Subject: Radio-controlled mower for steep banks

Hello,

We look after road verges, flood banks and orchard slopes. Our people still cut the steep parts on foot, and every season somebody slips. We want a small wheeled rotary mower, steered by radio, so that the operator can stand on safe ground. We expect to take 300 a year.

It has to cut 550 mm wide, work up, down and across slopes of 30 degrees, and clear 1,500 m² an hour. In spring the grass is left 45 mm or shorter, in a dry summer 50 mm or longer. We change over a few times a season, in the workshop. It works whole days with no socket near; we can carry fuel. When it is stopped on a 30 degree bank it should stand still.

It must pass a 1 m gate and stay within 1,250 mm long, 480 mm high and 130 kg. Each wheel must take 650 N upwards from the ground, as when it drops off a kerb. The upper bodywork must take a 200 N push from the side.

The electrics must be 24 V, to suit our chargers. We supply the 2.4 GHz hand transmitter. If the signal is lost, or somebody presses a stop button on the machine, both wheels and cutter must stop. Expect wet grass, dust and light rain. Stones must not fly out at the front or sides.

You build from cut and bent sheet and machined parts. For this number we don't expect press tools or injection moulds.

Regards,
Grounds equipment manager

The designer's answer:

**What the bank asks of the wheels**

I size the drive at the 130 kg limit. On 30 degrees the slope pulls with 130 x 9.81 x 0.5 = 638 N. Rolling drag in grass, taken as a tenth of the load on the wheels, adds 110 N. With 340 mm tyres and four driven wheels that is 748 x 0.17 / 4 = 32 N m a wheel.

Two driven wheels and castors would be simpler, but they would carry about half the weight. They would then need a friction of about 1.15 to hold 30 degrees, which grass doesn't give. So all four drive, and need 0.58.

I steer by running the two sides at different speeds, which saves a steering linkage. The tyres then scrub sideways. With a friction of 0.7, a 760 mm wheelbase and a 750 mm track, that costs about 33 N m a wheel. Turning while climbing therefore asks at most 65 N m for some seconds.

Clearing 1,500 m² an hour at 550 mm is 2.7 km/h without a pause. I aim for about 4.5 km/h, to leave time for turns and overlap.

**Where the cutter goes**

A cutter ahead of the wheels would mow up to an edge. But two 340 mm tyres and a 584 mm deck in line already make 1,264 mm, over the limit. So the deck sits between the wheels. The width follows from the cut: 550, plus on each side 10 to the baffle, 3 of baffle and 4 of skirt, makes 584. Another 13 mm a side clears the tyres, and two 140 mm tyres bring it to 890 mm. The price is a 170 mm strip on each side that the knives don't reach.

An all-electric cutter loses on energy. Even 2.6 kW would empty a 24 V, 20 Ah battery (0.48 kWh) in eleven minutes. I take a bought 4.5 kW petrol engine with a vertical shaft, and hang the cutter straight on the crankshaft. A belt under the deck turns a 1,000 W generator, which keeps the batteries charged. Slots in the generator's foot tension the belt, and its bolts are reached from above.

The cutter is an 8 mm S355 bar with two swinging knives, which fold back when they hit a stone. At 3,000 rpm a knife of 0.19 kg, with its middle at 0.215 m, pulls with about 4 kN on its M10 pivot. The knives are 42CrMo4, hardened to 45 HRC.

Front and side skirts end 6 mm below the knives. A bent baffle closes the arch in each side skirt. The rear skirt is shorter, so that clippings can leave, and a rubber flap hangs behind it against stones.

**Four equal drives**

Each wheel has a 24 V, 350 W brushed motor at 3,000 rpm, which gives 1.11 N m. A worm gear would resist rolling back, but at 60% efficiency and 42:1 it gives 28 N m, less than the 32 I need. Two spur stages, 12:72 and 12:84, also make 42:1. At 90% they give 42 N m and 71 rpm, or 4.6 km/h. The controller limits each motor to 48 A, which is about 105 N m at the wheel.

At that peak the output gear, 105 mm on its pitch circle, sees 2 kN at its teeth. So the output stage is 15 mm wide and case-hardened 16MnCr5. The motor's axis is 52 mm above the wheel's, so the 104 mm can lies over the deck with 4 mm to spare, and the deck needs no cut-outs.

Case and cover are sand-cast A356. Patterns suit 1,200 sets a year, and only seats, holes and mating faces are machined. The castings need draft, walls of 4 to 5 mm and rounded inner corners. One case serves all four corners.

The 650 N wheel load acts 135 mm outside the bracket's face. About the bearings, 41 mm apart, it gives 1.7 kN on the outer 6005 and 1.1 kN on the inner 6003. Their static ratings are about 6.5 and 3.2 kN. The shaft bends with at most 650 x 0.068 = 44 N m; even on the 17 mm left at the hub's keyway that would be 92 MPa, which 42CrMo4 bears easily. At the bracket it is 88 N m over 79 mm between bolt rows, or 1.1 kN on the lower M8 bolt.

**Cutting height without a linkage**

A lifting deck would need links and a lever for a change made a few times a season. Instead, each drive shifts 20 mm on its bracket. Two bolts run in slots, and the third goes through one of two holes and bears the weight, so the setting doesn't rest on friction. The knives then cut at 40 or 60 mm.

The brackets are 6 mm S355. At the foot of a lug, at the 40 mm setting, 556 N at 36 mm on a 30 x 6 section is 111 MPa. They are welded to the deck and to both skirts, and stiffen its corners.

**Sheet, box and wiring**

The deck is 4 mm S235, lasered, bent and tapped, so no loose nuts are needed under the engine's neighbours. Box and housing are 1.5 mm DC01. The box fits between the rear motors, with about 5 mm left at the screw heads on its wall. It holds two 12 V batteries, the four-channel controller, contactor, fuses and receiver. A fan draws air in through a filter on the left and blows it out on the right, and the floor has drains.

The stop button's closed contact feeds both the main contactor and the ignition relay. Loss of signal drops both out as well. The rear motors' leads hang in loops that follow the height change. The front ones run in conduit along the deck edges.

**Putting it together**

Brackets and baffles are welded in and the deck is coated. Drives are built on the bench and bolted on. Engine, generator, belt and guard follow, then the box with its electrics, the batteries, the housing and the lids. The cutter goes on next to last and the wheels last, so both come off first for service. The box lid's leads are long enough to lay it aside.

**Check against the request**

- Size: met, 1,100 x 890 mm and 432 mm high with the throttle lever upright, against 1,250 mm, a 1 m gate and 480 mm.
- Mass: not shown yet, 113 kg of the 130 by my sum by groups. That leaves 17 kg for leads, oil, fuel and the five brakes that are still to be added; their mass has to be worked out, and the first machine gets weighed.
- Cut and heights: met, 550 mm at 40 and 60 mm, where you ask for at most 45 and at least 50.
- Slope: torque is met while all four wheels share the load, 42 N m against 32, and 105 against 65 when turning. If the uphill pair slips, the other two need their short-time torque. The controller backs them off when that lasts, and the mower then can't climb on; how long their heat allows it has to be worked out. At rest it won't tip: even with all its mass at the very top, over the middle, it would stand to about 41 degrees. Bumps, grip on wet grass and the engine's oil supply at 30 degrees are to be tested. The engine's maker must also approve that slope before release, or I need another engine.
- Area: 2,500 m² an hour before turns, so 1,500 should be met; to be timed.
- Whole days: to be tested. Climbing at 130 kg takes about 1.4 kW and happens half the time at most; the generator gives 27.3 V x 35 A = 955 W. It takes about 1.2 kW of the crankshaft's 3.8 kW, so heavy grass must be cut slowly.
- Standing still on the bank: missed. Stopped motors are shorted and brake, but I estimate a creep of 0.1 m/s. The machine must be parked across the slope. Brakes behind the rear motors would need a narrower box. Even so, all four motors must get spring-applied brakes before release, because two braked wheels would again need a friction of 1.15. Each must hold at least 638 x 0.17 / 4 / 42 = 0.65 N m at the motor; their depth and the layout of the narrower box have to be worked out.
- Wheel load of 650 N: to be tested. Shaft, bearings, bolts and bracket bear it by my sums; castings, welds and 2 mm rims need a drop test.
- Side push of 200 N: to be tested. It makes 46 N m at the housing's foot, or about 200 N shared by two M5 screws, which is little; how far the 1.5 mm sheet gives is open.
- 24 V and your transmitter: 24 V is met; pairing with the receiver is to be tested.
- Stops: the circuit cuts the wheel drives and the engine, but on a steep bank the wheels then creep as above, so there it is missed. For the cutter it is missed too: it has no brake and runs down, in a time that is to be measured. Whoever presses the button stands next to the knives, so before release the engine must get a brake that a spring applies when the stop circuit opens. Its torque, and the 24 V magnet that holds it off while the engine runs, have to be worked out. The model still lacks both this brake and those on the four motors.
- Stones, wet grass, dust and rain: to be tested.
- Tooling: met, with casting patterns, a spinning former and cutting dies for the gaskets, but no press tools or injection moulds.

design.py (build123d, millimetres) builds the pieces and their assembly, and ends with product, the parts list, where each made piece names the folder of its shop programs. Its other words: bodies: what moves as one, the first standing still; joins: how the copies of a body hold; joints: a tree, each at 0 in the pose drawn; stops: copies that meet at the end of a range; couples: gears, screws, belts and cables; rolls: how it runs on the floor; cables: drawn only; order: each copy with the way it comes from, and how far; show: about six seconds of the product at work; along: threaded on before the wire is fixed; yearly: how many are made in a year; spec: the ratings, loads, sizes and flows of such a product; drives: what moves each axis. Part 1 of 4:

FILE: design.py
"""Radio-controlled four-wheel-drive slope mower, 550 mm cut. x points forward, y to the left, z up."""
import functools
import math

from build123d import *


# ---------------------------------------------------------------- the whole machine
WHEELBASE, TRACK = 760, 750
TYRE_D, TYRE_W, TYRE_LUGS, LUG_H = 340, 140, 15, 9
CUT_WIDTH = 550
CUT_HEIGHT, HEIGHT_STEP = 60, 20  # drawn at the upper setting; at the lower one it cuts at 40 and stands 410 high
AXLE_X, AXLE_Z = WHEELBASE / 2, TYRE_D / 2
CLEAR = {3: 3.4, 4: 4.5, 5: 5.5, 6: 6.6, 8: 9, 10: 11}  # clearance holes
PITCH = {3: 0.5, 4: 0.7, 5: 0.8, 6: 1, 8: 1.25, 10: 1.5, 12: 1.75}
THIN, THIN_R = 1.5, 1.5  # sheet of box, housing and guards, and its bend radius

# ---------------------------------------------------------------- deck
DECK_TOP, DECK_T, DECK_R = 166, 4, 5
DECK_END, DECK_WIDE, DECK_NARROW = 508, 292, 234  # half length; half width at the cutter and at the wheels
WIDE_END, NARROW_START = 222, 290  # the sides run in between these, behind the tyres
SKIRT, REAR_SKIRT = 112, 76  # front and sides end 6 under the knives; the clippings leave at the rear
ARCH_HALF, ARCH_RISE, ARCH_R = 122, 48, 45  # the arch in each skirt
BAFFLE_T, BAFFLE_ANGLE, BAFFLE_WING, BAFFLE_TAB, TIP_GAP = 3, 24, 120, 70, 10  # behind each arch
FLAP_T, FLAP_DROP, FLAP_BAR_T, FLAP_BAR_W = 4, 74, 2, 22  # behind the rear skirt
FLAP_SCREWS, FLAP_Z = [(y, 0) for y in range(-210, 211, 105)], -62
BRACKET_T, BRACKET_R, ROOT_GAP = 6, 6, 0.5  # the gap is that of its weld to the side skirt
BRACKET_Y = DECK_NARROW + BRACKET_T
LUG_W, LUG_TOP, LUG_R = 32, 14, 12
MEMBER_T, MEMBER_W, MEMBER_TOP, MEMBER_H = 3, 468, 92, 94
MEMBER_BOLTS = [(y, z) for y in (-200, 200) for z in (-26, -54)]  # below the deck's top
PLATE_W, PLATE_L, PLATE_R, PLATE_X = 84, 464, 10, 463
PLATE_SLOT, PLATE_SLOT_INSET, PLATE_SLOTS, PLATE_SLOT_GAP = 2, 7, 5, 9
PLATE_SCREWS = [(x, y) for x in (-13, 13) for y in (-206, 206)]
CLIP_X, CLIP_Y, CLIP_D, CLIP_REACH = (-205, 72), 246, 14, 14

# ---------------------------------------------------------------- wheel drive; z runs outward from the bracket, y up
MOTOR_D, MOTOR_L, MOTOR_RISE = 104, 70, 52
MOTOR_PILOT, MOTOR_PCD, MOTOR_SCREW_ANGLES = 30, 68, (45, 135, 225)
PLUG_THREAD, PLUG_D, PLUG_L, PLUG_GRIP, PLUG_Z = 20, 25, 26, 7, 18 - MOTOR_L  # the motor's socket and its plug
PLUG_SEAT = MOTOR_D / 2 + 2
PINION_TEETH, PINION_SHIFT, BACKLASH = 12, 0.35, 0.08
FIRST_MODULE, FIRST_TEETH = 1, 72
SECOND_MODULE, SECOND_TEETH = 1.25, 84
FIRST_CENTRES = FIRST_MODULE * (PINION_TEETH + FIRST_TEETH) / 2
SECOND_CENTRES = SECOND_MODULE * (PINION_TEETH + SECOND_TEETH) / 2
COUNTER_Y = (SECOND_CENTRES**2 - FIRST_CENTRES**2 + MOTOR_RISE**2) / (2 * MOTOR_RISE)
COUNTER = (math.sqrt(SECOND_CENTRES**2 - COUNTER_Y**2), COUNTER_Y)
MOTOR_AT = (0, MOTOR_RISE)
RATIO = FIRST_TEETH * SECOND_TEETH / PINION_TEETH**2
CASE_ROOMS = [((0, 0), 56), (COUNTER, 39.5), (MOTOR_AT, 48.5)]
CASE_WALL, CASE_DRAFT, CASE_BLEND, EAR_BLEND, CAST_R = 5, 1.5, 7, 14, 2
MOUNTS, MOUNT_R, MOUNT_THREAD = [(72, 12), (-72, 12), (0, -67)], 13, 16
EARS, DOWELS, EAR_R = [(-38, 90), (48, 89)], [(-50, -39), (50, -39)], 7
COVER_SCREWS = MOUNTS + EARS
COVER_THREAD, DOWEL_D, DOWEL_L, DOWEL_DEPTH, DOWEL_GRIP = 12, 4, 12, 7, 0.02
MOTOR_SCREWS = [(MOTOR_PCD / 2 * math.cos(math.radians(a)), MOTOR_RISE + MOTOR_PCD / 2 * math.sin(math.radians(a))) for a in MOTOR_SCREW_ANGLES]
MOTOR_FACE, CASE_BACK, CASE_FLOOR, CASE_BOSS, CASE_FACE = 18, 19, 24, 31, 42
MOTOR_PAD_D, SPOT_D, SPOT_DEPTH = 100, 10, 1.5
GASKET_T, GASKET_SQUEEZE = 0.5, 0.06
MOTOR_FLANGE = MOTOR_FACE - GASKET_T + GASKET_SQUEEZE
COVER_FACE, COVER_FLANGE, COVER_CEILING, COVER_TOP, COVER_NOSE = CASE_FACE + GASKET_T - GASKET_SQUEEZE, 49, 61, 66, 83
COVER_ROOMS = [((0, 0), 56), (COUNTER, 16.5)]
COUNTER_BEARING, INNER_BEARING, OUTER_BEARING = (10, 26, 8), (17, 35, 10), (25, 47, 12)  # 6000, 6003, 6005
INNER_RING = {10: 15.1, 17: 22.8, 25: 32}
JOURNAL = {10: 10.01, 17: 17.012, 25: 25.015}  # under each inner ring: the upper limit of ISO 286 k6
SEAL_BORE, SEAL_D, SEAL_W, SEAL_Z, SEAL_LIP_D = 24, 40, 7, 80.5, 30  # the seal stops against a lip that keeps the grass from it
SEAT_WALL, SEAT_RELIEF, SEAT_PLAY = 5, 1, 0.01  # metal round a bearing; the floor is relieved under its inner ring; H7, so that the outer ring slides in
FIRST_Z, FIRST_W, FIRST_BORE, FIRST_HOLES = 33, 8, 12, (5, 14, 42)
PINION_END, PRESS, GEAR_PRESS = 60, 0.04, 0.04
SECOND_Z, SECOND_W, SECOND_HUB_Z, SECOND_HUB_D, SECOND_HOLES = 44, 15, 35, 44, (6, 20, 72)
SLIP, END_PLAY = 0.04, 0.2
COLLAR_D, STEP_D, GEAR_SEAT_D = 34, 22, 30
GEAR_KEY, HUB_KEY = (8, 7, 22, 4, 3.3), (6, 6, 32, 3.5, 2.8)  # DIN 6885: width, height, length, depth in shaft and in hub
HUB_KEY_D, HUB_Z, AXLE_THREAD, AXLE_END, AXLE_WASHER = 22, 85, 12, 158, (13, 30, 6)
TAPER = 1 / 10
RIM_Z = TRACK / 2 - BRACKET_Y
HUB_BARREL_D, HUB_FLANGE_D, HUB_FLANGE_T, HUB_NOSE_D, HUB_NOSE, HUB_RECESS_D, HUB_RECESS = 40, 98, 9, 48, 8, 34, 6
HUB_PCD, RIM_PCD, WHEEL_BOLTS = 78, 114, 4
RIM_T, RIM_BEND = 2, 5
RIM_LINE = [(HUB_NOSE_D / 2 + 0.25, RIM_T / 2), (73, RIM_T / 2), (75.5, 50), (90, 52), (92.3, 58)]  # middle of the sheet; 6 inch bead seat
VALVE_Z, VALVE_D, VALVE_ANGLE, VALVE_SIDES = 26, 11.5, 22.5, (180, 90, 270, 0)  # the hole of a TR13 or TR87 stem
VALVE_ELBOW, VALVE_BEND = 8, 40
HUB_FACE = RIM_Z - RIM_T
WHEEL_TURNS = [5, 0, -1, 0]

# ---------------------------------------------------------------- engine, belt and cutter; z from the deck's top
ENGINE_X, ENGINE_H = 88, 264
FOOT_PCD, FOOT_ANGLES, FOOT_LUG, ENGINE_SPIGOT = 203, (0, 105, -105), 17, 60
FOOT_BOLTS = [(FOOT_PCD / 2 * math.cos(math.radians(a)), FOOT_PCD / 2 * math.sin(math.radians(a))) for a in FOOT_ANGLES]
CRANK_D, CRANK_JOURNAL, CRANK_SHOULDER, CRANK_END = 25, 32, -8, -74
CRANK_KEY, GENERATOR_KEY = (8, 7, 50, 4, 3.3), (6, 6, 20, 3.5, 2.8)
BELT_W, BELT_H, BELT_PITCH_H, BELT_ANGLE, BELT_LENGTH, BELT_Z = 13, 8, 3.3, 34, 830, -23  # section A; ISO 4183 grooves, to which the belt's 40 degrees close as it bends
ENGINE_PULLEY_D, GENERATOR_PULLEY_D, PULLEY_W, PULLEY_HUB_D, GROOVE_DEPTH = 100, 80, 20, 42, 12
PULLEY_END = BELT_Z - PULLEY_W / 2
BELT_RUN = BELT_LENGTH - math.pi * (ENGINE_PULLEY_D + GENERATOR_PULLEY_D) / 2
BELT_CENTRES = (BELT_RUN + math.sqrt(BELT_RUN**2 - 2 * (ENGINE_PULLEY_D - GENERATOR_PULLEY_D) ** 2)) / 4
GENERATOR_X = ENGINE_X - BELT_CENTRES
GENERATOR_D, GENERATOR_H, GENERATOR_FOOT, GENERATOR_SHAFT, GENERATOR_JOURNAL = 120, 112, (124, 190, 10), 19, 25
GENERATOR_SLOTS, TENSION = [(x, y) for x in (-30, 30) for y in (-84, 84)], (13, 25)  # the slots in its foot let it in to fit the belt, and out to tighten it
GENERATOR_BOLTS = [(GENERATOR_X + x + (TENSION[0] - TENSION[1]) / 2, y) for x, y in GENERATOR_SLOTS]  # reached from above, under the housing's lid
GUARD_X, GUARD_HALF, GUARD_DEPTH, GUARD_LIP, GUARD_HOLE = (-290, 214), 60, 48, 20, 50
GUARD_SCREWS = [(x, y) for x in (-278, 198) for y in (-71, 71)]
PIVOT_R, KNIFE_T, KNIFE_W, KNIFE_DROP, KNIFE_CRANK, KNIFE_BEND, BEVEL_ANGLE = 170, 4, 50, 14, (32, 56), 8, 25
KNIFE_L, KNIFE_EDGE_FROM, KNIFE_PLAY, EYE_PLAY = CUT_WIDTH / 2 - PIVOT_R, 61, 0.8, 0.6
BUSH_D, BUSH_FLANGE_D, BUSH_FLANGE_T = 18, 28, 3
BAR_T, BAR_W = 8, 60
KNIFE_Z = CUT_HEIGHT + KNIFE_DROP - DECK_TOP
BAR_Z = KNIFE_Z + KNIFE_T + KNIFE_PLAY
CUTTER_BARREL_D, CUTTER_FLANGE_D, CUTTER_FLANGE_T, CUTTER_SPIGOT_D, CUTTER_SPIGOT, CUTTER_PCD = 42, 88, 10, 38, 5, 70
CUTTER_WASHER_D, CUTTER_WASHER_T, CUTTER_WASHER_STEP = 48, 5, 2.5
CUTTER_ANGLE = 20
SOLENOID_AT, SOLENOID_SCREWS = (-58, -90), 54
EARTH_SCREWS = [(-96, y) for y in (-44, 44)]  # in the engine's foot
BULLET_AT, BULLET_L = (75, -138, 90), 34

# ---------------------------------------------------------------- control box; x from its front, z from the deck's top
BOX_X, BOX_L, BOX_HALF, BOX_H, LID_SLOPE = -284, 222, 180, 238, 14
LID_LIP, LID_GAP, LEDGE_W, LEDGE = 12, 0.3, 20, (-228, -32)  # the ledges carry the lid
LID_SEAL_T, LID_SEAL_GAP, LID_SEAL, DRAIN = 3, 2, (-226, -3), 6  # foam on the ledges, and a drain at each rear corner
LID_SCREWS = [(-120, y) for y in (-169, 169)]
BOX_BOLTS = [(x, y) for x in (-28, -194) for y in (-150, 150)]
FAN_AT, FAN_SIZE, FAN_DEPTH, FAN_PITCH, FILTER_DEPTH = (-103, 167), 60, 25, 50, 10
GRILLE_SLOTS, GRILLE_R, GRILLE_EYE = 16, (11, 28), 5
GROMMETS, GROMMET_LIP = {8: (12, 16), 10: (14, 18), 14: (18, 23)}, 2  # hole and flange, by the cable
TIE_W, TIE_T, TIE_HEAD = 3.6, 1.2, (4.6, 6.4, 6.2)
CONDUIT_PORT, LOOM_PORT, SIGNAL_PORT, IGNITION_PORT = (-48, 176, 14), (-60, 124, 14), (-134, 124, 10), (-153, 116, 8)  # place and cable
RIGHT_PORTS, LEFT_PORTS = [CONDUIT_PORT, LOOM_PORT, SIGNAL_PORT, IGNITION_PORT], [CONDUIT_PORT]
REAR_PORTS = [(y, AXLE_Z + MOTOR_RISE - DECK_TOP, 8) for y in (-150, 150)]  # for the rear motors
BOX_VENT, BOX_VENT_D = (152, 70), 9
STOP_AT, STOP_D, STOP_TRAVEL, STOP_GUARD_T, GUARD_TURN = (-186, -104), 16, 4, 2, 45  # on the lid: down the slope, across
POWER_BUTTON, START_BUTTON, RED_BUTTON, BUTTON_D = (-186, -34), (-122, -96), (-134, -19), 22
BUTTONS = [POWER_BUTTON, START_BUTTON, RED_BUTTON]
METER_AT, METER_CUT, SOCKET_AT, SOCKET_D = (-140, 106), (24, 54), (-68, 142), 16
BATTERY, BATTERY_X, BATTERY_GAP = (77, 181, 167), -85, 0.2  # 12 V 20 Ah block
PAD_T, PAD_SQUEEZE, TRAY_HALF, TRAY_LIP, STRAP_W, STRAP_SPLAY, STRAP_BOLT_Y, STRAP_END = 6, 2, 70, 22, 36, 14, 118, 130
BATTERY_Z = 2 * THIN + PAD_T - PAD_SQUEEZE
CONTROLLER_Z, BASE_T, BASE_L, BASE_W = 82, 2, 176, 148
BOARD_L, BOARD_W, BOARD_T, STANDOFF_H = 170, 110, 1.6, 4
BOARD_SCREWS = [(x, y) for x in (-80, 80) for y in (-50, 50)] + [(x, y) for x in (-57, 57) for y in (-14, 14)]
MOTOR_TERMINALS, BATTERY_TERMINALS = [(x, y) for y in (36, -36) for x in (-70, 70)], [(77, 8), (77, -8)]
SOCKETS = {"lid": (-80, 5), "box fan": (-80, -12), "solenoid": (-69, 9), "ignition": (-69, -8), "fan": (-42, 0), "contactor": (77, -20), "battery rail": (79, 20), "receiver": (65, 0)}  # no two alike
HEAT_PADS, HEAT_PAD = [(x, y) for x in (-55, 55) for _, y in MOTOR_TERMINALS[::2]], (24, 34, 4.5)  # under the bridges
HOOD_T, HOOD_L, HOOD_HALF, HOOD_H = 1, 112, 58, 40
HOOD_SCREWS = [(x, y) for x in (-44, 44) for y in (-67, 67)]
HOOD_FAN, HOOD_FAN_DEPTH, HOOD_FAN_PITCH = 50, 10, 40
CONTACTOR_AT, CONTACTOR_SCREWS = (-110, 50), 44  # on the left wall
RECEIVER_AT, RECEIVER_SCREWS = (-182, 135), 36  # on the left wall
FUSE_AT, FUSE_SCREWS = (-56, 120), 70  # on the left wall
SMALL_FUSE_AT, SMALL_FUSE_SCREWS = (-50, 70), 40  # on the left wall
LEFT_WALL_PARTS = [(FUSE_AT, FUSE_SCREWS), (SMALL_FUSE_AT, SMALL_FUSE_SCREWS), (CONTACTOR_AT, CONTACTOR_SCREWS), (RECEIVER_AT, RECEIVER_SCREWS)]
AERIAL_AT, AERIAL_D = (135, 155), 6  # on the rear wall
CLINCH = {4: (5.4, 7.9), 5: (6.4, 8.7)}  # hole and body of a clinch nut
STANDOFF_D = 4.2

# ---------------------------------------------------------------- generator housing; z from the deck's top
HOUSING_X, HOUSING_HALF, HOUSING_H, HOUSING_LEDGE, HOUSING_RETURN = (BOX_X, -84), 125, 230, 22, 14
HOUSING_LID_X, HOUSING_NOTCH, HOUSING_NOTCH_HALF, HOUSING_NOTCH_R = -280, 26, 102, 18
HOUSING_SCREWS = [(x, y) for x in (-262, -106) for y in (-113, 113)]
VENT_X, VENT_PITCH, VENTS, VENT_W, VENT_L, VENT_ROWS = -180, 17, 7, 7, 44, (62, 146)
HOUSING_PORTS = [(-246, 208, 10), (-252, 176, 14)]
BRACE_SCREWS = [(y, 204) for y in (-113, 113)]  # they tie its rear to the box
THROTTLE_AT, THROTTLE_SCREWS, THROTTLE_LEAN, THROTTLE_SWING = (-166, 200), 60, 22, 30
REGULATOR_AT, REGULATOR_SCREWS = (-180, 104), 76  # inside the left wall

UP = (Align.CENTER, Align.CENTER, Align.MIN)
DOWN = (Align.CENTER, Align.CENTER, Align.MAX)
SLOPE = math.radians(LID_SLOPE)
LID = Plane(origin=(0, 0, BOX_H), x_dir=(math.cos(SLOPE), 0, math.sin(SLOPE)), z_dir=(-math.sin(SLOPE), 0, math.cos(SLOPE)))


# ================================================================ sketches that several pieces share
def strip(points, t, r):
    """The section of a sheet t thick whose middle follows the points, with bends of inside radius r."""
    corners = [Vector(*p) for p in points]
    ways = [(b - a).normalized() for a, b in zip(corners, corners[1:])]
    lefts = [Vector(-w.Y, w.X) for w in ways]
    with BuildSketch() as section:
        with BuildLine():
            for side in (t / 2, -t / 2):
                last = corners[0] + lefts[0] * side
                for p, u, v, m, n in zip(corners[1:], ways, ways[1:], lefts, lefts[1:]):
                    back = (r + t / 2) * math.tan(math.radians(u.get_angle(v)) / 2)
                    start, end = p - u * back + m * side, p + v * back + n * side
                    Line(last, start)
                    TangentArc(start, end, tangent=u)
                    last = end
                Line(last, corners[-1] + lefts[-1] * side)
            for p, n in ((corners[0], lefts[0]), (corners[-1], lefts[-1])):
                Line(p + n * t / 2, p - n * t / 2)
        make_face()
    return section.sketch


def outline(*corners):
    """A polygon; a corner's third number is its radius."""
    with BuildSketch() as shape:
        with BuildLine():
            Polyline(*[c[:2] for c in corners], close=True)
        make_face()
        for x, y, r in (c for c in corners if len(c) == 3):
            fillet(shape.vertices().sort_by_distance((x, y, 0))[0], r)
    return shape.sketch


def lobes(circles, blend):
    """The outline round circles (centre, radius), taken anticlockwise, with a hollow blend from each to the next."""
    blends = []
    for (a, ra), (b, rb) in zip(circles, circles[1:] + circles[:1]):
        a, b = Vector(*a), Vector(*b)
        way, apart = (b - a).normalized(), (b - a).length
        along = ((ra + blend) ** 2 - (rb + blend) ** 2 + apart**2) / (2 * apart)
        centre = a + way * along + Vector(way.Y, -way.X) * math.sqrt((ra + blend) ** 2 - along**2)
        blends.append((a + (centre - a).normalized() * ra, b + (centre - b).normalized() * rb, centre))
    with BuildSketch() as shape:
        with BuildLine():
            for (_, start, before), (end, after, _) in zip(blends[-1:] + blends, blends):
                out = before - start
                TangentArc(start, end, tangent=(-out.Y, out.X))
                RadiusArc(end, after, blend)
        make_face()
    return shape.sketch


def polar(r, degrees):
    return r * math.cos(math.radians(degrees)), r * math.sin(math.radians(degrees))


def tip_d(module, teeth, shift):
    return module * (teeth + 2 + 2 * shift)


def spur(module, teeth, shift):
    """Involute teeth of 20 degrees, one of them on +x."""
    alpha, pitch_r = math.radians(20), module * teeth / 2
    base_r, tip_r, root_r = pitch_r * math.cos(alpha), tip_d(module, teeth, shift) / 2, pitch_r + module * (shift - 1.25)
    thick = module * (math.pi / 2 + 2 * shift * math.tan(alpha)) - BACKLASH

    def half(r):
        a = math.acos(min(base_r / r, 1))
        return math.degrees(thick / (2 * pitch_r) + math.tan(alpha) - alpha - math.tan(a) + a)

    low = max(base_r, root_r)
    radii = [low + (tip_r - low) * k / 4 for k in range(5)]
    edges = []
    for k in range(teeth):
        a, after = 360 * k / teeth, 360 * (k + 1) / teeth
        for side in (-1, 1):
            edges.append(Edge.make_spline([Vector(*polar(r, a + side * half(r))) for r in radii]))
            if low > root_r:
                edges.append(Edge.make_line(polar(root_r, a + side * half(low)), polar(low, a + side * half(low))))
        edges.append(Edge.make_three_point_arc(polar(tip_r, a - half(tip_r)), polar(tip_r, a), polar(tip_r, a + half(tip_r))))
        edges.append(Edge.make_three_point_arc(polar(root_r, a + half(low)), polar(root_r, (a + after) / 2), polar(root_r, after - half(low))))
    return Face(Wire.combine(edges)[0])


def keyway(bore, key):
    """The section of a hub's keyway, on +x."""
    half, floor = (key[0] + SLIP) / 2, bore / 2 + key[4]
    return outline((0, -half), (floor, -half), (floor, half), (0, half))


def key_seat(shaft_d, key, z):
    """The floor of a shaft's keyway, on +x, with its middle at z."""
    return Plane(origin=(shaft_d / 2 - key[3], 0, z), x_dir=(0, 0, 1), z_dir=(1, 0, 0))


def turned(profile):
    """The half section of a round piece from (diameter, z) corners."""
    return Plane.XZ * outline(*[(d / 2, *rest) for d, *rest in profile])


# ================================================================ chassis
def deck_threads():
    """The holes that are tapped in the deck's top, by their thread."""
    clips = [(x, side * (CLIP_Y + CLIP_REACH)) for side in (-1, 1) for x in CLIP_X]
    solenoid = [(SOLENOID_AT[0] + side * SOLENOID_SCREWS / 2, SOLENOID_AT[1]) for side in (-1, 1)]
    box = [(BOX_X + x, y) for x, y in BOX_BOLTS + [(BATTERY_X, side * STRAP_BOLT_Y) for side in (-1, 1)]]
    return {5: clips + solenoid + GUARD_SCREWS + [(PLATE_X + x, y) for x, y in PLATE_SCREWS], 6: box + GENERATOR_BOLTS}


def make_deck():
    t, bend = DECK_T, DECK_T + DECK_R
    quarter = [(WIDE_END, DECK_WIDE - bend), (NARROW_START, DECK_NARROW, BRACKET_R + BRACKET_T), (DECK_END - bend, DECK_NARROW)]
    half = quarter + [(x, -y, *r) for x, y, *r in reversed(quarter)]
    with BuildPart() as deck:
        extrude(outline(*half, *[(-x, -y, *r) for x, y, *r in half]), amount=t, dir=(0, 0, -1))
        for side in (-1, 1):
            y, x = side * (DECK_WIDE - t / 2), side * (DECK_END - t / 2)
            extrude(Plane.YZ * strip([(y - side * 20, -t / 2), (y, -t / 2), (y, -SKIRT)], t, DECK_R), amount=WIDE_END, both=True)
            extrude(Plane.XZ * strip([(x - side * 20, -t / 2), (x, -t / 2), (x, -SKIRT if side > 0 else -REAR_SKIRT)], t, DECK_R), amount=DECK_NARROW, both=True)
        ramp = ARCH_HALF - 1.6 * ARCH_RISE
        arch = [(-ARCH_HALF - 30, -10), (-ARCH_HALF - 30, 0), (-ARCH_HALF, 0, ARCH_R / 2), (-ramp, ARCH_RISE, ARCH_R), (ramp, ARCH_RISE, ARCH_R), (ARCH_HALF, 0, ARCH_R / 2), (ARCH_HALF + 30, 0), (ARCH_HALF + 30, -10)]
        extrude(Plane.XZ * Pos(ENGINE_X, -SKIRT) * outline(*arch), amount=DECK_WIDE, both=True, mode=Mode.SUBTRACT)
        with BuildSketch():  # holes under engine, housing and box
            with Locations((ENGINE_X, 0)):
                Circle(ENGINE_SPIGOT / 2 + 0.25)
                with Locations(*FOOT_BOLTS):
                    Circle(CLEAR[8] / 2)
            with Locations((GENERATOR_X + (TENSION[0] - TENSION[1]) / 2, 0)):
                SlotCenterToCenter(sum(TENSION), GENERATOR_JOURNAL + 7)
            with Locations(*HOUSING_SCREWS):
                Circle(CLEAR[5] / 2)
            for d, places in deck_threads().items():
                with Locations(*places):
                    Circle(d / 2)
        extrude(amount=-t, mode=Mode.SUBTRACT)
        with BuildSketch(Plane.YZ.offset(DECK_END)):
            with Locations(*MEMBER_BOLTS):
                Circle(6 / 2)
        extrude(amount=-t, mode=Mode.SUBTRACT)
        with BuildSketch(Plane.YZ.offset(-DECK_END)):
            with Locations((0, FLAP_Z)), Locations(*FLAP_SCREWS):
                Circle(5 / 2)
        extrude(amount=t, mode=Mode.SUBTRACT)
    return deck.part


def make_baffle():
    """Stands between the knives and an arch, and follows their circle; the origin is on the crankshaft."""
    t, y, top = BAFFLE_T, CUT_WIDTH / 2 + TIP_GAP + BAFFLE_T / 2, -DECK_T - DECK_R - 1
    knee, (run, fall) = y * math.tan(math.radians(BAFFLE_ANGLE / 2)), polar(BAFFLE_WING, BAFFLE_ANGLE)
    with BuildPart() as baffle:
        extrude(Plane.XY.offset(-DECK_T) * strip([(-knee - run, y - fall), (-knee, y), (knee, y), (knee + run, y - fall)], t, t), amount=SKIRT - DECK_T, dir=(0, 0, -1))
        for side in (-1, 1):  # between the wings it passes under the skirt's bend
            wing = Plane(origin=(side * knee, y, 0), x_dir=(side * run, -fall, 0), z_dir=(-fall, -side * run, 0))
            extrude(wing * outline((-2 * knee, top), (BAFFLE_WING - BAFFLE_TAB, top), (BAFFLE_WING - BAFFLE_TAB, 0), (-2 * knee, 0)), amount=BAFFLE_WING, both=True, mode=Mode.SUBTRACT)
    return baffle.part


def make_flap():
    """Fabric-reinforced rubber that stops stones and lets the clippings out."""
    with BuildPart() as flap:
        extrude(outline((-BRACKET_Y, FLAP_BAR_W / 2, 3), (-BRACKET_Y, -FLAP_DROP, 10), (BRACKET_Y, -FLAP_DROP, 10), (BRACKET_Y, FLAP_BAR_W / 2, 3)), amount=FLAP_T, dir=(0, 0, 1))
        with Locations(*FLAP_SCREWS):
            Hole(CLEAR[5] / 2)
    return flap.part


def make_flap_bar():
    with BuildPart() as bar:
        with BuildSketch():
            RectangleRounded(2 * DECK_NARROW, FLAP_BAR_W, 3)
            with Locations(*FLAP_SCREWS):
                Circle(CLEAR[5] / 2, mode=Mode.SUBTRACT)
        extrude(amount=FLAP_BAR_T)
    return bar.part


def make_motor_bracket():
    """Closes a corner of the deck and carries a drive. Two bolts guide it in slots; the third goes through a hole for each cutting height, and bears the weight."""
    t, axle = BRACKET_T, AXLE_Z - DECK_TOP
    first, corner = Vector(WIDE_END, DECK_WIDE - DECK_T - DECK_R), Vector(NARROW_START, DECK_NARROW)
    way = (corner - first).normalized()
    out, tongue = Vector(-way.Y, way.X), -DECK_R * way.Y  # under the skirt's bend the wing reaches on to the skirt's end
    knee = corner + Vector(t / 2 * math.tan(math.atan2(-way.Y, way.X) / 2), t / 2)
    top, lug = -1, axle + MOUNTS[0][1] + HEIGHT_STEP + LUG_TOP
    side = [(WIDE_END - 10, -SKIRT), (DECK_END, -SKIRT, 5), (DECK_END, top, DECK_R + DECK_T)]
    for x in (AXLE_X + MOUNTS[0][0], AXLE_X + MOUNTS[1][0]):
        side += [(x + LUG_W / 2, top, 3), (x + LUG_W / 2, lug, LUG_R), (x - LUG_W / 2 + 2, lug, LUG_R), (x - LUG_W / 2 + 2, top)]
    with BuildPart() as bracket:
        extrude(strip([first + way * (ROOT_GAP - tongue) + out * t / 2, knee, (DECK_END, DECK_NARROW + t / 2)], t, BRACKET_R), amount=SKIRT + 10, both=True)
        extrude(Plane.XZ * outline(*side, (WIDE_END - 10, top)), amount=DECK_WIDE + 10, both=True, mode=Mode.INTERSECT)
        with Locations(Plane(origin=first + way * ROOT_GAP, x_dir=way, z_dir=(0, 0, 1)).offset(-DECK_T - DECK_R - 1)):
            Box(2 * tongue, 4 * t, SKIRT, align=(Align.MAX, Align.CENTER, Align.MIN), mode=Mode.SUBTRACT)
        with BuildSketch(Plane.XZ.offset(-BRACKET_Y)):
            with Locations(*[(AXLE_X + x, axle + y + HEIGHT_STEP / 2) for x, y in MOUNTS[:2]]):
                SlotOverall(HEIGHT_STEP + 8.2, CLEAR[8] - 0.4, rotation=90)
            with Locations(*[(AXLE_X + MOUNTS[2][0], axle + MOUNTS[2][1] + step) for step in (0, HEIGHT_STEP)]):
                Circle((CLEAR[8] - 0.4) / 2)
        extrude(amount=t, mode=Mode.SUBTRACT)
    return bracket.part


def make_motor_bracket_mirrored():
    with BuildPart() as bracket:
        add(make_motor_bracket())
        mirror(about=Plane.XZ, mode=Mode.REPLACE)
    return bracket.part


def make_front_member():
    t = MEMBER_T
    with BuildPart() as member:
        extrude(Plane.XZ * strip([(t - MEMBER_TOP, t / 2), (t / 2, t / 2), (t / 2, t - MEMBER_H)], t, t), amount=MEMBER_W / 2, both=True)
        fillet(member.edges().filter_by(Axis.X).group_by(Axis.Z)[0], 8)
        with BuildSketch(Plane.YZ):
            with Locations(*MEMBER_BOLTS):
                Circle(CLEAR[6] / 2)
        extrude(amount=t, mode=Mode.SUBTRACT)
        with BuildSketch():
            with Locations((PLATE_X - DECK_END, 0)), Locations(*PLATE_SCREWS):
                Circle(CLEAR[6] / 2)
        extrude(amount=t, mode=Mode.SUBTRACT)
    return member.part


def make_front_plate():
    across, along = PLATE_W - 2 * PLATE_SLOT_INSET, PLATE_L - 2 * PLATE_SLOT_INSET
    step = (along - 16) / PLATE_SLOTS
    with BuildPart() as plate:
        with BuildSketch():
            RectangleRounded(PLATE_W, PLATE_L, PLATE_R)
            with GridLocations(across, step, 2, PLATE_SLOTS):
                SlotOverall(step - PLATE_SLOT_GAP, PLATE_SLOT, rotation=90, mode=Mode.SUBTRACT)
            with GridLocations(0, along, 1, 2):
                SlotOverall(across - 20, PLATE_SLOT, mode=Mode.SUBTRACT)
            with Locations(*PLATE_SCREWS):
                Circle(CLEAR[5] / 2, mode=Mode.SUBTRACT)
        extrude(amount=THIN)
    return plate.part


# ================================================================ control box and housing
def grille():
    """A rosette of tapered slots."""
    inner, outer = GRILLE_R
    slot = outline((inner, -1, 0.8), (outer, -2.8, 1.5), (outer, 2.8, 1.5), (inner, 1, 0.8))
    with BuildSketch() as rosette:
        Circle(GRILLE_EYE / 2)
        with PolarLocations(0, GRILLE_SLOTS, start_angle=180 / GRILLE_SLOTS):
            add(slot)
    return rosette.sketch


def make_box_front():
    """Front wall and both sides, with a ledge under the lid on each."""
    t, y, rosette = THIN, BOX_HALF - THIN / 2, grille()
    under_lid = lambda along, depth: tuple(LID.from_local_coords((along, 0, -depth)))[::2]
    corner, bend, relief = under_lid(-6, LID_SEAL_GAP), LID_SEAL_GAP + t + THIN_R, LEDGE[1] + t  # ahead of the ledge the seal lies on the wall's edge
    rear = BOX_H - bend / math.cos(SLOPE) - BOX_L * math.tan(SLOPE)
    side = [(1, 0), (1, corner[1]), corner, under_lid(relief, LID_SEAL_GAP), under_lid(relief, bend), (-BOX_L, rear), (-BOX_L, 0)]
    across = Plane(origin=LID.from_local_coords((LEDGE[0], 0, -LID_SEAL_GAP)), x_dir=(0, 1, 0), z_dir=LID.x_dir)
    with BuildPart() as box:
        extrude(strip([(-BOX_L, -y), (-t / 2, -y), (-t / 2, y), (-BOX_L, y)], t, THIN_R), amount=BOX_H, dir=(0, 0, 1))
        extrude(Plane.XZ * outline(*side), amount=BOX_HALF, both=True, mode=Mode.INTERSECT)
        for s, ports in ((-1, RIGHT_PORTS), (1, LEFT_PORTS)):
            extrude(across * strip([(s * y, -10), (s * y, -t / 2), (s * (BOX_HALF - LEDGE_W), -t / 2)], t, THIN_R), amount=LEDGE[1] - LEDGE[0], dir=LID.x_dir)
            with BuildSketch(Plane.XZ.offset(-s * y)):
                for *at, cable in ports:
                    with Locations(tuple(at)):
                        Circle(GROMMETS[cable][0] / 2)
                with Locations(FAN_AT):
                    add(rosette)
                    with GridLocations(FAN_PITCH, FAN_PITCH, 2, 2):
                        Circle(3)
                if s > 0:
                    for at, apart in LEFT_WALL_PARTS:
                        with Locations(at), GridLocations(apart, 0, 2, 1):
                            Circle(CLEAR[4] / 2)
            extrude(amount=t, both=True, mode=Mode.SUBTRACT)
        with BuildSketch(LID.offset(-LID_SEAL_GAP)):
            with Locations(*LID_SCREWS):
                Circle(CLINCH[5][0] / 2)
        extrude(amount=-t, mode=Mode.SUBTRACT)
        with BuildSketch(Plane.YZ):
            with Locations(BOX_VENT, (-BOX_VENT[0], BOX_VENT[1])):
                Circle(BOX_VENT_D / 2)
            with Locations(*BRACE_SCREWS):
                Circle(CLEAR[5] / 2)
        extrude(amount=-t, mode=Mode.SUBTRACT)
    return box.part


def make_box_floor():
    """Floor and rear wall, welded between the sides."""
    t = THIN
    top = BOX_H - BOX_L * math.tan(SLOPE) - 6
    with BuildPart() as floor:
        extrude(Plane.XZ * strip([(-t, t / 2), (t / 2 - BOX_L, t / 2), (t / 2 - BOX_L, top)], t, THIN_R), amount=BOX_HALF - t, both=True)
        fillet(floor.edges().filter_by(Axis.Z).group_by(Axis.X)[-1], 3)
        with BuildSketch():
            with Locations(*BOX_BOLTS, (BATTERY_X, -STRAP_BOLT_Y), (BATTERY_X, STRAP_BOLT_Y)):
                Circle(CLEAR[6] / 2)
        extrude(amount=t, mode=Mode.SUBTRACT)
        with BuildSketch(Plane.YZ.offset(-BOX_L)):
            with Locations((0, CONTROLLER_Z)), Locations(*HOOD_SCREWS):
                Circle(CLEAR[4] / 2)
            with Locations(AERIAL_AT):
                Circle(CLEAR[AERIAL_D] / 2)
            for *at, cable in REAR_PORTS:
                with Locations(tuple(at)):
                    Circle(GROMMETS[cable][0] / 2)
        extrude(amount=t, mode=Mode.SUBTRACT)
        with Locations((-BOX_L, t - BOX_HALF), (-BOX_L, BOX_HALF - t)):
            Box(2 * DRAIN, 2 * DRAIN, 2 * DRAIN, mode=Mode.SUBTRACT)
    return floor.part


def make_box_lid():
    t = THIN
    ends = [(x, BOX_H + t / 2 / math.cos(SLOPE) + x * math.tan(SLOPE)) for x in (-BOX_L - LID_GAP - t / 2, LID_GAP + t / 2)]
    with BuildPart() as lid:
        extrude(Plane.XZ * strip([(ends[0][0], ends[0][1] - LID_LIP), *ends, (ends[1][0], ends[1][1] - LID_LIP)], t, THIN_R), amount=BOX_HALF + 1, both=True)
        with BuildSketch(LID):
            for places, d in ((LID_SCREWS, CLEAR[5]), (BUTTONS, BUTTON_D + 0.3), ([STOP_AT], STOP_D + 0.3), ([SOCKET_AT], SOCKET_D + 0.3)):
                with Locations(*places):
                    Circle(d / 2)
            with Locations(METER_AT):
                RectangleRounded(*METER_CUT, 1)
        extrude(amount=t, mode=Mode.SUBTRACT)
    return lid.part


def make_lid_seal():
    """Self-adhesive closed-cell foam under each side of the lid, with its origin at the screw."""
    (x, y), (rear, front) = LID_SCREWS[1], LID_SEAL
    with BuildPart() as seal:
        with BuildSketch():
            with Locations(((rear + front) / 2 - x, 0)):
                RectangleRounded(front - rear, 2 * (BOX_HALF - y), 2)
            Circle(CLEAR[6] / 2, mode=Mode.SUBTRACT)
        extrude(amount=LID_SEAL_T)
    return seal.part


def make_housing_side(left=False):
    """The right wall of the housing over the generator, with foot, ledge and a return at each end."""
    t, bend, (rear, front) = THIN, THIN + THIN_R, HOUSING_X
    y, inner = t / 2 - HOUSING_HALF, HOUSING_LEDGE - HOUSING_HALF
    with BuildPart() as side:
        extrude(Plane.XZ.offset(-y) * outline((rear + bend, bend), (front - bend, bend), (front - bend, HOUSING_H - bend), (rear + bend, HOUSING_H - bend)), amount=t / 2, both=True)
        for z, way in ((t / 2, 1), (HOUSING_H - t / 2, -1)):
            extrude(Plane.YZ.offset(HOUSING_LID_X + 2) * strip([(y, z + way * 10), (y, z), (inner, z)], t, THIN_R), amount=front - HOUSING_LID_X - 10, dir=(1, 0, 0))
        for x, way, end in ((front, -1, HOUSING_RETURN - HOUSING_HALF), (rear, 1, inner)):
            extrude(Plane.XY.offset(8) * strip([(x + way * 10, y), (x + way * t / 2, y), (x + way * t / 2, end)], t, THIN_R), amount=HOUSING_H - 16, dir=(0, 0, 1))
        with BuildSketch(Plane.YZ.offset(rear)):
            with Locations(BRACE_SCREWS[0]):
                Circle(CLINCH[5][0] / 2)
        extrude(amount=t, mode=Mode.SUBTRACT)
        with BuildSketch(Plane.XZ.offset(-y)):
            with Locations(*[(VENT_X, z) for z in VENT_ROWS]), GridLocations(VENT_PITCH, 0, VENTS, 1):
                SlotOverall(VENT_L, VENT_W, rotation=90)
            if left:
                with Locations(REGULATOR_AT), GridLocations(REGULATOR_SCREWS, 0, 2, 1):
                    Circle(CLEAR[5] / 2)
            else:
                for *at, cable in HOUSING_PORTS:
                    with Locations(tuple(at)):
                        Circle(GROMMETS[cable][0] / 2)
                with Locations(THROTTLE_AT), GridLocations(THROTTLE_SCREWS, 0, 2, 1):
                    Circle(CLEAR[5] / 2)
        extrude(amount=t, both=True, mode=Mode.SUBTRACT)
        with BuildSketch(Plane.XY, Plane.XY.offset(HOUSING_H - t)):
            with Locations(*[p for p in HOUSING_SCREWS if p[1] < 0]):
                Circle(CLINCH[5][0] / 2)
        extrude(amount=t, mode=Mode.SUBTRACT)
        if left:
            mirror(about=Plane.XZ, mode=Mode.REPLACE)
    return side.part


def make_housing_side_left():
    return make_housing_side(left=True)


def make_housing_lid():
    rear, front, y = HOUSING_LID_X, HOUSING_X[1], HOUSING_HALF
    half = [(rear, y, 3), (front, y, 3), (front, HOUSING_NOTCH_HALF, 4), (front - HOUSING_NOTCH, HOUSING_NOTCH_HALF, HOUSING_NOTCH_R)]
    with BuildPart() as lid:
        extrude(outline(*half, *[(x, -y, r) for x, y, r in reversed(half)]), amount=THIN, dir=(0, 0, 1))
        with Locations(*HOUSING_SCREWS):
            Hole(CLEAR[5] / 2)
    return lid.part


def make_battery_tray():
    t, x = THIN, BATTERY[0] + 2 * BATTERY_GAP + THIN / 2
    with BuildPart() as tray:
        extrude(Plane.XZ * strip([(-x, TRAY_LIP), (-x, t / 2), (x, t / 2), (x, TRAY_LIP)], t, THIN_R), amount=TRAY_HALF, both=True)
        with BuildSketch():
            RectangleRounded(STRAP_W, 2 * STRAP_END, 5)
        extrude(amount=t)
        with GridLocations(0, 2 * STRAP_BOLT_Y, 1, 2):
            Hole(CLEAR[6] / 2)
    return tray.part


def make_battery_pad():
    """Self-adhesive closed-cell foam; it takes up the blocks' tolerance in height."""
    with BuildPart() as pad:
        with BuildSketch():
            RectangleRounded(2 * BATTERY[0] - 2, BATTERY[1] - 2, 5)
        extrude(amount=PAD_T)
    return pad.part


def make_battery_strap():
    """Draws both blocks down onto the pad."""
    t = THIN
    y, top = BATTERY[1] / 2 + THIN_R + t / 2, BATTERY_Z + BATTERY[2] - 2 * THIN + t / 2
    with BuildPart() as strap:
        extrude(Plane.YZ * strip([(-STRAP_END, t / 2), (-y - STRAP_SPLAY, t / 2), (-y, top), (y, top), (y + STRAP_SPLAY, t / 2), (STRAP_END, t / 2)], t, THIN_R), amount=STRAP_W / 2, both=True)
        fillet(strap.edges().filter_by(Axis.Z).filter_by(lambda e: abs(e.center().Y) > STRAP_END - 1), 5)
        with GridLocations(0, 2 * STRAP_BOLT_Y, 1, 2):
            Hole(CLEAR[6] / 2)
    return strap.part


def make_controller_base():
    with BuildPart() as base:
        with BuildSketch():
            RectangleRounded(BASE_L, BASE_W, 5)
            with Locations(*BOARD_SCREWS):
                Circle(STANDOFF_D / 2, mode=Mode.SUBTRACT)
            with Locations(*HOOD_SCREWS):
                Circle(CLEAR[4] / 2, mode=Mode.SUBTRACT)
        extrude(amount=BASE_T)
    return base.part


def make_controller_cover():
    """Open at both ends for the terminals, with a ring grille over its fan."""
    t, y = HOOD_T, HOOD_HALF - HOOD_T / 2
    with BuildPart() as cover:
        extrude(Plane.YZ * strip([(-BASE_W / 2, t / 2), (-y, t / 2), (-y, HOOD_H - t / 2), (y, HOOD_H - t / 2), (y, t / 2), (BASE_W / 2, t / 2)], t, t), amount=HOOD_L / 2, both=True)
        with BuildSketch(Plane.XY.offset(HOOD_H)):
            for r in (22, 17, 12, 7):
                Circle(r + 1.6)
                Circle(r - 1.6, mode=Mode.SUBTRACT)
            with PolarLocations(0, 2, angular_range=180):
                Rectangle(HOOD_FAN, 2.5, mode=Mode.SUBTRACT)
            with GridLocations(HOOD_FAN_PITCH, HOOD_FAN_PITCH, 2, 2):
                Circle(3)
        extrude(amount=-t, mode=Mode.SUBTRACT)
        with BuildSketch():
            with Locations(*HOOD_SCREWS):
                Circle(CLINCH[4][0] / 2)
        extrude(amount=t, mode=Mode.SUBTRACT)
    return cover.part


def make_controller_board():
    with BuildPart() as board:
        with BuildSketch():
            Rectangle(BOARD_L, BOARD_W)
            with Locations(*BOARD_SCREWS):
                Circle(1.6, mode=Mode.SUBTRACT)
        extrude(amount=BOARD_T)
    return board.part


# ================================================================ wheel drive
def case_outline():
    """The joint face of gearcase, gasket and cover."""
    wheel, counter, motor = [(p, r + CASE_WALL) for p, r in CASE_ROOMS]
    mounts, ears, dowels = [(p, MOUNT_R) for p in MOUNTS], [(p, EAR_R) for p in EARS], [(p, EAR_R) for p in DOWELS]
    return lobes([wheel, mounts[2], wheel, dowels[1], wheel, mounts[0], counter, ears[1], motor, ears[0], motor, mounts[1], wheel, dowels[0]], EAR_BLEND)


def bearing_seats():
    """Axis and bearing of the two seats in the gearcase."""
    return [((0, 0), INNER_BEARING), (COUNTER, COUNTER_BEARING)]


def boss(d, low, high, draft=2):
    """The half section of a cast boss that is d across at its top, with a fillet at its foot."""
    foot = d + 2 * (high - low) * math.tan(math.radians(draft))
    return turned([(0, low - 1), (foot + 3 * CAST_R, low - 1), (foot + 3 * CAST_R, low), (foot, low, CAST_R), (d, high, CAST_R), (0, high)])


def make_gearcase(stock=0):
    """With stock: the casting, before it is machined."""
    face, bosses = Plane.XY.offset(CASE_FACE + stock), [boss(bearing[1] + 2 * SEAT_WALL, CASE_FLOOR, CASE_BOSS, 5) for _, bearing in bearing_seats()]
    with BuildPart() as case:
        extrude(face * case_outline(), amount=CASE_BACK - CASE_FACE - stock, taper=CASE_DRAFT)
        with Locations(*[(x, y, -stock) for x, y in MOUNTS]):
            Cone(MOUNT_R - 1.3 - stock / 38, MOUNT_R - 0.8, CASE_BACK + stock, align=UP)
        for at, r in ((MOTOR_AT, MOTOR_PAD_D / 2), ((0, 0), INNER_BEARING[1] / 2 + SEAT_WALL)):
            with Locations((*at, MOTOR_FACE - stock)):
                Cone(r - 0.5 * stock, r + 0.5, CASE_BACK - MOTOR_FACE + stock, align=UP)
        extrude(face * lobes(CASE_ROOMS, CASE_BLEND), amount=CASE_FLOOR - CASE_FACE - stock, taper=CASE_DRAFT, mode=Mode.SUBTRACT)
        fillet(case.faces().filter_by(Plane.XY).filter_by_position(Axis.Z, CASE_FLOOR - 0.1, CASE_FLOOR + 0.1).edges(), CAST_R)
        for (at, (_, outer, width)), section in zip(bearing_seats(), bosses):
            revolve(Pos(*at) * section, Axis((*at, 0), (0, 0, 1)))
            if stock:
                with Locations((*at, CASE_FLOOR + 1)):
                    Cone(outer / 2 - 3, outer / 2 - 2, CASE_BOSS - CASE_FLOOR - 1, align=UP, mode=Mode.SUBTRACT)
        if not stock:
            for at, (bore, outer, width) in bearing_seats():
                with Locations((*at, CASE_BOSS)):
                    Cylinder((outer + SEAT_PLAY) / 2, width, align=DOWN, mode=Mode.SUBTRACT)
                    Cylinder(outer / 2 - 3, width + SEAT_RELIEF / 2, align=DOWN, mode=Mode.SUBTRACT)
                    Cone(outer / 2, outer / 2 + 0.5, 0.5, align=DOWN, mode=Mode.SUBTRACT)
            with Locations((*MOTOR_AT, CASE_FLOOR)):
                Cylinder(MOTOR_PILOT / 2, CASE_FLOOR, align=DOWN, mode=Mode.SUBTRACT)
            with Locations(*[(x, y, CASE_FLOOR) for x, y in MOTOR_SCREWS]):
                Cylinder(SPOT_D / 2, SPOT_DEPTH, align=DOWN, mode=Mode.SUBTRACT)
                Cylinder(CLEAR[5] / 2, CASE_FLOOR, align=DOWN, mode=Mode.SUBTRACT)
            with Locations(*[(x, y, CASE_FACE) for x, y in COVER_SCREWS]):
                Cylinder(5 / 2, COVER_THREAD, align=DOWN, mode=Mode.SUBTRACT)
                Cylinder((5 - PITCH[5]) / 2, COVER_THREAD + 3, align=DOWN, mode=Mode.SUBTRACT)
            with Locations(*[(x, y, CASE_FACE) for x, y in DOWELS]):
                Cylinder((DOWEL_D - DOWEL_GRIP) / 2, DOWEL_DEPTH + 1, align=DOWN, mode=Mode.SUBTRACT)
            with Locations(*MOUNTS):
                Cylinder(8 / 2, MOUNT_THREAD + 2, align=UP, mode=Mode.SUBTRACT)
                Cylinder(6.8 / 2, MOUNT_THREAD + 6, align=UP, mode=Mode.SUBTRACT)
    return case.part

def make_gear_cover(stock=0):
    """With stock: the casting, before it is machined."""
    face, small, large = Plane.XY.offset(COVER_FACE - stock), COUNTER_BEARING, OUTER_BEARING
    nose = boss(large[1] + 2 * SEAT_WALL - 1, COVER_TOP, COVER_NOSE)
    with BuildPart() as cover:
        extrude(face * case_outline(), amount=COVER_FLANGE - COVER_FACE + stock, taper=CASE_DRAFT)
        extrude(Plane.XY.offset(COVER_FLANGE) * lobes([(p, r + CASE_WALL - 1) for p, r in COVER_ROOMS], CASE_BLEND), amount=COVER_TOP - COVER_FLANGE, taper=CASE_DRAFT)
        fillet(cover.faces().sort_by(Axis.Z)[-1].edges(), CAST_R)
        revolve(nose, Axis.Z)
        with Locations((*COUNTER, COVER_TOP - CAST_R - 1)):
            Cone(small[1] / 2 + SEAT_WALL + 1.5, small[1] / 2 + SEAT_WALL - 1, small[2] + CAST_R, align=UP)
        extrude(face * lobes(COVER_ROOMS, CASE_BLEND), amount=COVER_CEILING - COVER_FACE + stock, taper=CASE_DRAFT, mode=Mode.SUBTRACT)
        fillet(cover.faces().filter_by(Plane.XY).filter_by_position(Axis.Z, COVER_CEILING - 0.1, COVER_CEILING + 0.1).edges(), CAST_R)
        if stock:
            with Locations((0, 0, COVER_CEILING)):
                Cone(SEAL_D / 2 - 1, SEAL_D / 2 - 2.5, COVER_NOSE - COVER_CEILING - CASE_WALL, align=UP, mode=Mode.SUBTRACT)
            with Locations((*COUNTER, COVER_CEILING)):
                Cone(small[1] / 2 - 2, small[1] / 2 - 3, small[2] - 2, align=UP, mode=Mode.SUBTRACT)
        else:
            for at, (_, outer, width) in (((0, 0), large), (COUNTER, small)):
                with Locations((*at, COVER_CEILING)):
                    Cylinder((outer + SEAT_PLAY) / 2, width + END_PLAY, align=UP, mode=Mode.SUBTRACT)
                    Cone(outer / 2 + 0.5, outer / 2, 0.5, align=UP, mode=Mode.SUBTRACT)
            with Locations((*COUNTER, COVER_CEILING)):
                Cylinder(small[1] / 2 - 3, small[2] + END_PLAY + SEAT_RELIEF / 2, align=UP, mode=Mode.SUBTRACT)
            with Locations((0, 0, SEAL_Z)):
                Cylinder(SEAL_D / 2, SEAL_Z, align=DOWN, mode=Mode.SUBTRACT)
            with Locations((0, 0, COVER_CEILING + large[2] + END_PLAY)):
                Cone(SEAL_D / 2 + 0.6, SEAL_D / 2, 0.6, align=UP, mode=Mode.SUBTRACT)
            with Locations((0, 0, COVER_NOSE)):
                CounterSinkHole(SEAL_LIP_D / 2, SEAL_LIP_D / 2 + 0.6, counter_sink_angle=90)
            with Locations(*COVER_SCREWS):
                Cylinder(CLEAR[5] / 2, COVER_FLANGE, align=UP, mode=Mode.SUBTRACT)
                with Locations((0, 0, COVER_FLANGE)):
                    Cylinder(SPOT_D / 2, SPOT_DEPTH, align=DOWN, mode=Mode.SUBTRACT)
            with Locations(*DOWELS):
                Cylinder(DOWEL_D / 2 + 0.015, COVER_FLANGE, align=UP, mode=Mode.SUBTRACT)
    return cover.part


def make_gasket():
    shape, room = case_outline(), lobes(CASE_ROOMS, CASE_BLEND)
    with BuildPart() as gasket:
        with BuildSketch():
            add(shape)
            add(room, mode=Mode.SUBTRACT)
            with Locations(*COVER_SCREWS):
                Circle(CLEAR[5] / 2, mode=Mode.SUBTRACT)
            with Locations(*DOWELS):
                Circle(CLEAR[DOWEL_D] / 2, mode=Mode.SUBTRACT)
        extrude(amount=GASKET_T)
    return gasket.part


def make_motor_gasket():
    with BuildPart() as gasket:
        with BuildSketch():
            Circle(MOTOR_PAD_D / 2)
            Circle(MOTOR_PILOT / 2 + 0.25, mode=Mode.SUBTRACT)
            with PolarLocations(MOTOR_PCD / 2, 4, start_angle=MOTOR_SCREW_ANGLES[0]):
                Circle(CLEAR[5] / 2, mode=Mode.SUBTRACT)
        extrude(amount=GASKET_T)
    return gasket.part


def countershaft_profile():
    journal, width = JOURNAL[COUNTER_BEARING[0]], COUNTER_BEARING[2]
    tip, seat, low, high, pinion = tip_d(SECOND_MODULE, PINION_TEETH, PINION_SHIFT), FIRST_BORE + PRESS, CASE_BOSS - width, COVER_CEILING + width, FIRST_Z + FIRST_W
    return [(0, low), (journal - 1, low), (journal, low + 0.5), (journal, CASE_BOSS), (seat - 0.6, CASE_BOSS), (seat, CASE_BOSS + 0.3), (seat, pinion), (tip, pinion), (tip, PINION_END),
            (FIRST_BORE, PINION_END), (FIRST_BORE, COVER_CEILING), (journal, COVER_CEILING), (journal, high - 0.5), (journal - 1, high), (0, high)]


def make_countershaft():
    pinion = FIRST_Z + FIRST_W
    with BuildPart() as shaft:
        revolve(turned(countershaft_profile()), Axis.Z)
        with Locations((0, 0, pinion)):
            Cylinder(20, PINION_END - pinion, align=UP, mode=Mode.SUBTRACT)
        extrude(Plane.XY.offset(pinion) * spur(SECOND_MODULE, PINION_TEETH, PINION_SHIFT), amount=PINION_END - pinion, dir=(0, 0, 1))
    return shaft.part


def make_first_gear():
    count, d, pcd = FIRST_HOLES
    with BuildPart() as gear:
        extrude(spur(FIRST_MODULE, FIRST_TEETH, -PINION_SHIFT), amount=FIRST_W, dir=(0, 0, 1))
        with Locations((0, 0, FIRST_W)):
            CounterSinkHole(FIRST_BORE / 2, FIRST_BORE / 2 + 0.4, counter_sink_angle=90)
        with PolarLocations(pcd / 2, count):
            Hole(d / 2)
    return gear.part


def make_output_gear():
    count, d, pcd = SECOND_HOLES
    bore, hub = GEAR_SEAT_D, SECOND_Z - SECOND_HUB_Z
    with BuildPart() as gear:
        extrude(Plane.XY.offset(hub) * spur(SECOND_MODULE, SECOND_TEETH, -PINION_SHIFT), amount=SECOND_W, dir=(0, 0, 1))
        Cylinder(SECOND_HUB_D / 2, hub, align=UP)
        Hole(bore / 2)
        Cone(bore / 2 + 0.5, bore / 2, 0.5, align=UP, mode=Mode.SUBTRACT)
        extrude(keyway(bore, GEAR_KEY), amount=hub + SECOND_W, dir=(0, 0, 1), mode=Mode.SUBTRACT)
        with PolarLocations(pcd / 2, count, start_angle=180 / count):
            Hole(d / 2)
    return gear.part


def taper_d(z):
    """The diameter of the hub's seat, which begins at the cover's nose."""
    return SEAL_BORE - TAPER * (z - COVER_NOSE)


def output_shaft_profile():
    """The seal's track is under the bearing's bore, so that the ring passes it freely."""
    small, large, low, gear, core = JOURNAL[INNER_BEARING[0]], JOURNAL[OUTER_BEARING[0]], CASE_BOSS - INNER_BEARING[2], GEAR_SEAT_D + GEAR_PRESS, AXLE_THREAD - 2.6
    journal, end = COVER_CEILING + OUTER_BEARING[2], HUB_FACE + HUB_NOSE - HUB_RECESS - 4
    return [(0, low), (small - 1, low), (small, low + 0.5), (small, CASE_BOSS), (STEP_D, CASE_BOSS), (STEP_D, CASE_BOSS + 1), (COLLAR_D, CASE_BOSS + 1), (COLLAR_D, SECOND_HUB_Z),
            (gear, SECOND_HUB_Z), (gear, COVER_CEILING - 1), (gear - 0.6, COVER_CEILING), (large, COVER_CEILING), (large, journal - 0.5), (SEAL_BORE, journal + 0.5), (SEAL_BORE, COVER_NOSE),
            (taper_d(end - 0.5), end - 0.5), (taper_d(end) - 1, end), (core, end), (core, end + 3.15), (AXLE_THREAD, end + 3.15), (AXLE_THREAD, AXLE_END - 1.2), (AXLE_THREAD - 2.4, AXLE_END), (0, AXLE_END)]


def output_keys():
    """Shaft diameter, key and the middle of each keyway in the output shaft."""
    return [(GEAR_SEAT_D, GEAR_KEY, (SECOND_HUB_Z + SECOND_Z + SECOND_W + 1) / 2), (HUB_KEY_D, HUB_KEY, (HUB_Z + HUB_FACE) / 2)]


def make_output_shaft():
    with BuildPart() as shaft:
        revolve(turned(output_shaft_profile()), Axis.Z)
        for d, key, z in output_keys():
            with BuildSketch(key_seat(d, key, z)):
                SlotOverall(key[2], key[0])
            extrude(amount=key[1], mode=Mode.SUBTRACT)
    return shaft.part


def wheel_hub_profile():
    back, nose = HUB_FACE - HUB_FLANGE_T, HUB_FACE + HUB_NOSE
    return [(taper_d(HUB_Z) + 1, HUB_Z), (HUB_BARREL_D - 2, HUB_Z), (HUB_BARREL_D, HUB_Z + 1), (HUB_BARREL_D, back - 4), (HUB_BARREL_D + 8, back), (HUB_FLANGE_D, back), (HUB_FLANGE_D, HUB_FACE),
            (HUB_NOSE_D, HUB_FACE), (HUB_NOSE_D, nose - 1), (HUB_NOSE_D - 2, nose), (HUB_RECESS_D + 2, nose), (HUB_RECESS_D, nose - 1), (HUB_RECESS_D, nose - HUB_RECESS),
            (taper_d(nose - HUB_RECESS), nose - HUB_RECESS), (taper_d(HUB_Z + 0.5), HUB_Z + 0.5)]


def make_wheel_hub():
    with BuildPart() as hub:
        revolve(turned(wheel_hub_profile()), Axis.Z)
        extrude(keyway(HUB_KEY_D, HUB_KEY), amount=AXLE_END, dir=(0, 0, 1), mode=Mode.SUBTRACT)
        with Locations((0, 0, HUB_FACE)), PolarLocations(HUB_PCD / 2, WHEEL_BOLTS):
            Hole(8 / 2)
    return hub.part


def rim_radius(z):
    """The radius of the rim's well under the tyre."""
    (r0, z0), (r1, z1) = RIM_LINE[1:3]
    return r0 + (r1 - r0) * (z - z0) / (z1 - z0) + RIM_T / 2


def make_inner_rim(valve=False):
    with BuildPart() as rim:
        revolve(Plane.XZ * strip(RIM_LINE, RIM_T, RIM_BEND), Axis.Z)
        with PolarLocations(HUB_PCD / 2, WHEEL_BOLTS):
            Cylinder(CLEAR[8] / 2, RIM_T, align=UP, mode=Mode.SUBTRACT)
        with PolarLocations(RIM_PCD / 2, WHEEL_BOLTS, start_angle=180 / WHEEL_BOLTS):
            Cylinder(CLEAR[6] / 2, RIM_T, align=UP, mode=Mode.SUBTRACT)
        if valve:
            with Locations((0, 0, VALVE_Z)), PolarLocations(rim_radius(VALVE_Z), 1, start_angle=VALVE_ANGLE):
                Cylinder(VALVE_D / 2, 8, rotation=(0, 90, 0), mode=Mode.SUBTRACT)
    return rim.part


def make_outer_rim():
    return make_inner_rim(valve=True)


def make_lug():
    """One bar of the chevron, from the shoulder to just past the crown."""
    r, w = TYRE_D / 2, TYRE_W / 2
    with BuildPart() as lug:
        extrude(Plane.XZ * outline((r - 6.5, -12), (r - 3, 4), (r - 0.5, 20), (164, 44), (150, 62), (136, w - 0.5), (132, w - 7), (147, 44), (153, 0), (150, -12)), amount=40, both=True)
        extrude(Plane.YZ * outline((-24, w + 2), (-7, w + 2), (-6, 47), (8, 24), (36, 0), (33, -10), (22, -9), (-4, 13), (-21, 41)), amount=r + 5, dir=(1, 0, 0), mode=Mode.INTERSECT)
    return lug.part


def make_tyre():
    """Balloon tyre with chevron lugs, run at 0.5 bar; the tube in it is left undrawn."""
    w, crown, grip, lug = TYRE_W / 2, TYRE_D / 2 - LUG_H, 1.6, make_lug()
    bead = [(86, 36), *[(rim_radius(z) - grip, z) for z in (34, 41)], (84, 50.2), (91, 51.2), (94.5, 57)]
    other = lug.mirror(Plane.XY)
    with BuildPart() as tyre:
        with BuildSketch(Plane.XZ):
            with BuildLine():
                for s in (-1, 1):
                    Polyline(*[(x, s * z) for x, z in bead])
                    ThreePointArc((bead[-1][0], s * bead[-1][1]), (106, s * (w - 4.2)), (122, s * w))
                    Polyline((122, s * w), (127, s * (w - 0.5)), (128, s * w), (130, s * w), (131, s * (w - 1.5)))  # kerb rib
                    ThreePointArc((131, s * (w - 1.5)), (144, s * (w - 9)), (153, s * 46))
                    Polyline((bead[0][0], s * bead[0][1]), (102, s * (w - 13)), (126, s * (w - 8)), (145, s * 42), (crown - 9, s * 14), (crown - 9, 0))
                ThreePointArc((153, 46), (crown, 0), (153, -46))
            make_face()
        revolve(axis=Axis.Z)
        add([piece.rotate(Axis.Z, 360 * (k + step) / TYRE_LUGS) for k in range(TYRE_LUGS) for piece, step in ((lug, 0), (other, 0.5))], clean=False)
    return tyre.part
